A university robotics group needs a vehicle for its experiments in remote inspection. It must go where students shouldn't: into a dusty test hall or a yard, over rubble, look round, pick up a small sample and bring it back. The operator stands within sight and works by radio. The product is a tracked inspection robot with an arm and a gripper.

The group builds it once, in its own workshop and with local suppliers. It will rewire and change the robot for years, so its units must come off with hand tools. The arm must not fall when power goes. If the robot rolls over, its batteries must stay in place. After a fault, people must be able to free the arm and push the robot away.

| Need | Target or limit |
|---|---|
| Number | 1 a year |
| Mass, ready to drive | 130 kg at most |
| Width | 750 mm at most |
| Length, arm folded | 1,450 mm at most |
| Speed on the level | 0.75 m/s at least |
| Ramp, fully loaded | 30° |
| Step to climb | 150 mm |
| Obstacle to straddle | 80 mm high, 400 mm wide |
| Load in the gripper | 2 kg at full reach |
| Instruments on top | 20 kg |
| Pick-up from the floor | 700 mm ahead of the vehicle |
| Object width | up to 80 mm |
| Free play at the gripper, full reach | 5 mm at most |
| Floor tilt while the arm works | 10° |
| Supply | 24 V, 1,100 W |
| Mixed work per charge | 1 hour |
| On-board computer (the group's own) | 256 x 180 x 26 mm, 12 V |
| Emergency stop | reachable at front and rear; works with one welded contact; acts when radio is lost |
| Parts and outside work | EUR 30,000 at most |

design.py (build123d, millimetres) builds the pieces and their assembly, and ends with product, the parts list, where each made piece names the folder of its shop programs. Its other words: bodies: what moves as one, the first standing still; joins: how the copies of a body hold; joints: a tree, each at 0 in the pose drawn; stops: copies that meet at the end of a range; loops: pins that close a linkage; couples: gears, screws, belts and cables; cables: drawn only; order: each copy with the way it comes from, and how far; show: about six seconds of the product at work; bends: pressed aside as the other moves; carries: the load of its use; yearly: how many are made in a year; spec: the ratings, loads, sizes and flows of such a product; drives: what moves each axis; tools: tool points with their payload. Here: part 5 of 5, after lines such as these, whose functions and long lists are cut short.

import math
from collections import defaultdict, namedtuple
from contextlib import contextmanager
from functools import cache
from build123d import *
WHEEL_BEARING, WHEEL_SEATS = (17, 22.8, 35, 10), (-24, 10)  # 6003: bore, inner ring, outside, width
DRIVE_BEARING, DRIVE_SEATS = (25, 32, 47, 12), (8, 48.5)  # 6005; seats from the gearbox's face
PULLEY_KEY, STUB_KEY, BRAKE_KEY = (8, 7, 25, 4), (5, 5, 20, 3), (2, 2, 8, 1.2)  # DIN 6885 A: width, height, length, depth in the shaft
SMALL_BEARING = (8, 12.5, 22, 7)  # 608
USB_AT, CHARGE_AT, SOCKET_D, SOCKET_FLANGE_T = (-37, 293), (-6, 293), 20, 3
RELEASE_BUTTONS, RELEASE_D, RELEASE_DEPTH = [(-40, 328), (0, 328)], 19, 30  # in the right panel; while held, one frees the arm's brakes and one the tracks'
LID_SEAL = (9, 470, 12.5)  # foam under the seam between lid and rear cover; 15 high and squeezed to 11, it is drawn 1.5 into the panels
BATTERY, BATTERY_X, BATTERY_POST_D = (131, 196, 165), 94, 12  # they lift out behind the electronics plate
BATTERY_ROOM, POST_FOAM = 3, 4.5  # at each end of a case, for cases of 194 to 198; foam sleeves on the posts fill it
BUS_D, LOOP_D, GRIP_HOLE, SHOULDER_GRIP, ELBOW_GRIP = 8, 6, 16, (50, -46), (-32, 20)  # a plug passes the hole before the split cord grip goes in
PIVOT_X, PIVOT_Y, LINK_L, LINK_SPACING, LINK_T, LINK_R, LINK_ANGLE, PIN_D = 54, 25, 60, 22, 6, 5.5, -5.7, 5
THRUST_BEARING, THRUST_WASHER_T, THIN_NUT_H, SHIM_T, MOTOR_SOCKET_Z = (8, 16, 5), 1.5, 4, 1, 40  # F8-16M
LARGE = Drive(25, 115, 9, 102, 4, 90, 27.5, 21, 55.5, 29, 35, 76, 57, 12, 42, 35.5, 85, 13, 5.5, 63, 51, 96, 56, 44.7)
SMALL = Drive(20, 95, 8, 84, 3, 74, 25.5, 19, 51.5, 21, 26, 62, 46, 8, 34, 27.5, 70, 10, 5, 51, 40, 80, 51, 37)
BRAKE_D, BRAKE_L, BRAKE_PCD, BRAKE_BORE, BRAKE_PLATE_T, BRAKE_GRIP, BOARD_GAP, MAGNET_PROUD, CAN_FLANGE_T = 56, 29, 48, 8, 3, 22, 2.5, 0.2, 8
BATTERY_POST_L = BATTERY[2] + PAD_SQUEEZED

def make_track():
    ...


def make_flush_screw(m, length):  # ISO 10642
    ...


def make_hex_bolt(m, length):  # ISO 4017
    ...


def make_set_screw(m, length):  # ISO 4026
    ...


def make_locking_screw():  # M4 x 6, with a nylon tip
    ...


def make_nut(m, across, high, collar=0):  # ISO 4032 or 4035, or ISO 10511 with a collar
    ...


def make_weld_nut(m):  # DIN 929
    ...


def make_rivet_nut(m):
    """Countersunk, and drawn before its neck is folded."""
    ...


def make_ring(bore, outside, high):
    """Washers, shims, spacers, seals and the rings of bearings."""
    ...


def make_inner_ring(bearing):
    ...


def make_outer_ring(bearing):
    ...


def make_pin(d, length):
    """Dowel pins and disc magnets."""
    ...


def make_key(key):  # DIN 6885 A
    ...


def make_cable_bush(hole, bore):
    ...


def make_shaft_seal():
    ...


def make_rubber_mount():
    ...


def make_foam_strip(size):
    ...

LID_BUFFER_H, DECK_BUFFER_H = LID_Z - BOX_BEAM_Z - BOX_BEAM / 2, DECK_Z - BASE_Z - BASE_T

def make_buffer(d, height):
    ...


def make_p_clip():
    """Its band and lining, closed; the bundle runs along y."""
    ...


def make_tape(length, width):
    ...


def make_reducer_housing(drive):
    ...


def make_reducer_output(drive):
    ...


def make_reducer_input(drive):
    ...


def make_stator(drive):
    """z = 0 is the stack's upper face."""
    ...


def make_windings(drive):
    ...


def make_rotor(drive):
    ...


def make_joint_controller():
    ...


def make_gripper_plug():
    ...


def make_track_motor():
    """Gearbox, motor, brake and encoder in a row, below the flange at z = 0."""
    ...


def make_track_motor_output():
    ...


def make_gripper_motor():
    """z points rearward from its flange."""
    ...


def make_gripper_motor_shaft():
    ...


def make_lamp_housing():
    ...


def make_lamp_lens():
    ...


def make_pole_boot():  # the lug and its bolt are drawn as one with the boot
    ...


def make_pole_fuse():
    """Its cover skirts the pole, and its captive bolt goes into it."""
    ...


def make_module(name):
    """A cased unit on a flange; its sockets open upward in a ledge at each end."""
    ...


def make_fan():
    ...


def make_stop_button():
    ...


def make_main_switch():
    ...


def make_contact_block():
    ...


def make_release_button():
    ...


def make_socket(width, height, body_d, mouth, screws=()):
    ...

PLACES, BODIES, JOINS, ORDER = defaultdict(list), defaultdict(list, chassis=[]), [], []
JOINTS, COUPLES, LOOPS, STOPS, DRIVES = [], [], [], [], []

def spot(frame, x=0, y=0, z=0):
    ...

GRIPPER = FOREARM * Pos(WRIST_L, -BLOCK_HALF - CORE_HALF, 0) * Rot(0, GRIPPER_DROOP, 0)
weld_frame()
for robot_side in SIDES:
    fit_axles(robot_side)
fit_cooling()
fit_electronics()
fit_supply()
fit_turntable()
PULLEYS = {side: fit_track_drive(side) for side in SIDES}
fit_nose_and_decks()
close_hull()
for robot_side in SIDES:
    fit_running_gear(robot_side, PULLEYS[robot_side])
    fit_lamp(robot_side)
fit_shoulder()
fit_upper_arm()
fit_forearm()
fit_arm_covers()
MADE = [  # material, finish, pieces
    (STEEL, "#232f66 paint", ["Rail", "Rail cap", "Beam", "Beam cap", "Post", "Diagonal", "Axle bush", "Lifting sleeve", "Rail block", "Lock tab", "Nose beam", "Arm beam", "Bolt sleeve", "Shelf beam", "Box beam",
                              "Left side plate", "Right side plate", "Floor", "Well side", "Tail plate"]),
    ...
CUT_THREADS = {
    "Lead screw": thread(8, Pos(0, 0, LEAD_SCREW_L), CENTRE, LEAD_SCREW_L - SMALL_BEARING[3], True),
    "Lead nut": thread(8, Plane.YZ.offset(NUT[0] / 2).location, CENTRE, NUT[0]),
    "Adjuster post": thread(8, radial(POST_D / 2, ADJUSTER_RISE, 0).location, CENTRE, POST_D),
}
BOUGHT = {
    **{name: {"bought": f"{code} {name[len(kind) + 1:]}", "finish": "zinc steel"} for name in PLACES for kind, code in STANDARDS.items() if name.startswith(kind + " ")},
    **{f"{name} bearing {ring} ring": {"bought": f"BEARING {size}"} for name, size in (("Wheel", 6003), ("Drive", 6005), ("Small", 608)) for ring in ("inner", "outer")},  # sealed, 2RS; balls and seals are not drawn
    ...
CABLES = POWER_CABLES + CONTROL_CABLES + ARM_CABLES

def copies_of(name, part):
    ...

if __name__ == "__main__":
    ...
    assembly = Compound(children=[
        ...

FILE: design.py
        *copies_of("Dowel 5x16", make_pin(5, 16)),  # Dowel 5x16
        *copies_of("Dowel 5x40", make_pin(5, 40)),  # Dowel 5x40
        *copies_of("Dowel 5x45", make_pin(5, 45)),  # Dowel 5x45
        *copies_of("Drive bearing inner ring", make_inner_ring(DRIVE_BEARING)),  # Drive bearing inner ring
        *copies_of("Drive bearing outer ring", make_outer_ring(DRIVE_BEARING)),  # Drive bearing outer ring
        *copies_of("Elbow reducer", make_reducer_housing(SMALL)),  # Elbow reducer
        *copies_of("Elbow reducer input", make_reducer_input(SMALL)),  # Elbow reducer input
        *copies_of("Elbow reducer output", make_reducer_output(SMALL)),  # Elbow reducer output
        *copies_of("Encoder magnet", make_pin(6, 2.5)),  # Encoder magnet
        *copies_of("Encoder spacer", make_ring(3.2, 6, BOARD_GAP)),  # Encoder spacer
        *copies_of("Fan", make_fan()),  # Fan
        *copies_of("Flush screw M3x10", make_flush_screw(3, 10)),  # Flush screw M3x10
        *copies_of("Flush screw M4x16", make_flush_screw(4, 16)),  # Flush screw M4x16
        *copies_of("Flush screw M4x20", make_flush_screw(4, 20)),  # Flush screw M4x20
        *copies_of("Fuse block", make_module("Fuse block")),  # Fuse block
        *copies_of("Gearbox key", make_key(STUB_KEY)),  # Gearbox key
        *copies_of("Gland nut", make_nut(12, 18, 5)),  # Gland nut
        *copies_of("Gripper motor", make_gripper_motor()),  # Gripper motor
        *copies_of("Gripper motor shaft", make_gripper_motor_shaft()),  # Gripper motor shaft
        *copies_of("Gripper plug", make_gripper_plug()),  # Gripper plug
        *copies_of("Hex bolt M6x12", make_hex_bolt(6, 12)),  # Hex bolt M6x12
        *copies_of("Hex bolt M8x150", make_hex_bolt(8, 150)),  # Hex bolt M8x150
        *copies_of("Hex bolt M8x16", make_hex_bolt(8, 16)),  # Hex bolt M8x16
        *copies_of("Joint controller", make_joint_controller()),  # Joint controller
        *copies_of("Lamp", make_lamp_housing()),  # Lamp
        *copies_of("Lamp lens", make_lamp_lens()),  # Lamp lens
        *copies_of("Large cord grip", make_cable_bush(GRIP_HOLE, BUS_D)),  # Large cord grip
        *copies_of("Large rotor", make_rotor(LARGE)),  # Large rotor
        *copies_of("Large stator", make_stator(LARGE)),  # Large stator
        *copies_of("Large windings", make_windings(LARGE)),  # Large windings
        *copies_of("Lid buffer", make_buffer(10, LID_BUFFER_H)),  # Lid buffer
        *copies_of("Lid seal", make_foam_strip(LID_SEAL)),  # Lid seal
        *copies_of("Lock nut M12", make_nut(12, 18, 10.8, 3.6)),  # Lock nut M12
        *copies_of("Lock nut M3", make_nut(3, 5.5, 2.4, 1.6)),  # Lock nut M3
        *copies_of("Lock nut M4", make_nut(4, 7, 3.2, 1.8)),  # Lock nut M4
        *copies_of("Lock nut M8", make_nut(8, 13, 6.8, 2.4)),  # Lock nut M8
        *copies_of("Locking screw", make_locking_screw()),  # Locking screw
        *copies_of("Long tape", make_tape(55, 20)),  # Long tape
        *copies_of("Main switch", make_main_switch()),  # Main switch
        *copies_of("Main switch contacts", make_contact_block()),  # Main switch contacts
        *copies_of("Middle tape", make_tape(40, 20)),  # Middle tape
        *copies_of("Nut pin", make_pin(4, 26)),  # Nut pin
        *copies_of("P-clip", make_p_clip()),  # P-clip
        *copies_of("Pole boot", make_pole_boot()),  # Pole boot
        *copies_of("Pole fuse", make_pole_fuse()),  # Pole fuse
        *copies_of("Post sleeve", make_ring(BATTERY_POST_D, BATTERY_POST_D + 2 * POST_FOAM, BATTERY_POST_L)),  # Post sleeve
        *copies_of("Pulley key", make_key(PULLEY_KEY)),  # Pulley key
        *copies_of("Radio", make_module("Radio")),  # Radio
        *copies_of("Release button", make_release_button()),  # Release button
        *copies_of("Release button nut", make_nut(RELEASE_D, 22, 3)),  # Release button nut
        *copies_of("Return diode", make_module("Return diode")),  # Return diode
        *copies_of("Rivet nut M4", make_rivet_nut(4)),  # Rivet nut M4
        *copies_of("Rivet nut M5", make_rivet_nut(5)),  # Rivet nut M5
        *copies_of("Rubber mount", make_rubber_mount()),  # Rubber mount
        *copies_of("Set screw M3x4", make_set_screw(3, 4)),  # Set screw M3x4
        *copies_of("Shaft seal", make_shaft_seal()),  # Shaft seal

        *copies_of("Shim", make_ring(8.05, 12, SHIM_T)),  # Shim
        *copies_of("Short tape", make_tape(28, 20)),  # Short tape
        *copies_of("Shoulder reducer", make_reducer_housing(LARGE)),  # Shoulder reducer
        *copies_of("Shoulder reducer input", make_reducer_input(LARGE)),  # Shoulder reducer input
        *copies_of("Shoulder reducer output", make_reducer_output(LARGE)),  # Shoulder reducer output
        *copies_of("Small bearing inner ring", make_inner_ring(SMALL_BEARING)),  # Small bearing inner ring
        *copies_of("Small bearing outer ring", make_outer_ring(SMALL_BEARING)),  # Small bearing outer ring
        *copies_of("Small cord grip", make_cable_bush(GRIP_HOLE, LOOP_D)),  # Small cord grip
        *copies_of("Small rotor", make_rotor(SMALL)),  # Small rotor
        *copies_of("Small stator", make_stator(SMALL)),  # Small stator
        *copies_of("Small tape", make_tape(12, 20)),  # Small tape
        *copies_of("Small windings", make_windings(SMALL)),  # Small windings
        *copies_of("Socket nut", make_ring(SOCKET_D, 26, 5)),  # Socket nut
        *copies_of("Stop button", make_stop_button()),  # Stop button
        *copies_of("Stop button contacts", make_contact_block()),  # Stop button contacts
        *copies_of("Stop pin", make_pin(6, 18)),  # Stop pin
        *copies_of("Stop washer", make_ring(4.3, 12, 1)),  # Stop washer
        *copies_of("Thin nut M8", make_nut(8, 13, THIN_NUT_H)),  # Thin nut M8
        *copies_of("Thrust bearing", make_ring(THRUST_BEARING[0], THRUST_BEARING[1] - 0.4, THRUST_BEARING[2] - THRUST_WASHER_T)),  # Thrust bearing
        *copies_of("Thrust bearing washer", make_ring(THRUST_BEARING[0] + 0.4, THRUST_BEARING[1], THRUST_WASHER_T)),  # Thrust bearing washer
        *copies_of("Track", make_track()),  # Track
        *copies_of("Track controller", make_module("Track controller")),  # Track controller
        *copies_of("Track motor", make_track_motor()),  # Track motor
        *copies_of("Track motor output", make_track_motor_output()),  # Track motor output
        *copies_of("Turntable reducer", make_reducer_housing(LARGE)),  # Turntable reducer
        *copies_of("Turntable reducer input", make_reducer_input(LARGE)),  # Turntable reducer input
        *copies_of("Turntable reducer output", make_reducer_output(LARGE)),  # Turntable reducer output
        *copies_of("USB socket", make_socket(23, 23, SOCKET_D, Rectangle(13, 6))),  # USB socket
        *copies_of("Washer M12", make_ring(13, 24, 2.5)),  # Washer M12
        *copies_of("Weld nut M4", make_weld_nut(4)),  # Weld nut M4
        *copies_of("Weld nut M5", make_weld_nut(5)),  # Weld nut M5
        *copies_of("Weld nut M6", make_weld_nut(6)),  # Weld nut M6
        *copies_of("Wheel bearing inner ring", make_inner_ring(WHEEL_BEARING)),  # Wheel bearing inner ring
        *copies_of("Wheel bearing outer ring", make_outer_ring(WHEEL_BEARING)),  # Wheel bearing outer ring
    ])

product = {
    "name": "Tracked inspection robot with arm",
    "yearly": 1,
    "pieces": {**{name: {"folder": name.lower().replace(" ", "_"), "material": material, "finish": finish, **({"threads": CUT_THREADS[name]} if name in CUT_THREADS else {})}
                  for material, finish, names in MADE for name in names}, **BOUGHT},
    "bodies": BODIES,
    "joins": JOINS,
    "joints": JOINTS,
    "stops": STOPS,
    "loops": LOOPS,
    "couples": COUPLES,
    "drives": DRIVES,
    "bends": [["Track-1", "Tension roller-1"], ["Track-2", "Tension roller-2"]],  # the belts follow their rollers
    "tools": [{"on": "Gripper core-1", "at": spot(GRIPPER, PIVOT_X + LINK_L + 45), "payload_kg": 2}],
    "carries": [{"on": ["Lid-1"], "newtons": 200}],
    "cables": CABLES,
    "order": ORDER,
    "show": [
        {"move": {"left track": 360, "right track": 360}, "seconds": 1.5},
        {"move": {"shoulder": 75, "elbow": 70, "turntable": 35, "gripper": -2600}, "seconds": 1.5},
        {"move": {"shoulder": 125, "elbow": 85}, "seconds": 1},
        {"move": {"gripper": -300}, "seconds": 0.7},
        {"move": {"shoulder": 60, "elbow": 60, "turntable": -60}, "seconds": 1.3},
        {"move": {"shoulder": 0, "elbow": 0, "turntable": 0, "left track": 0, "right track": 0}, "seconds": 1.5},
    ],
    "spec": {"grams": 100000, "volts": 24, "watts": 1100},
}
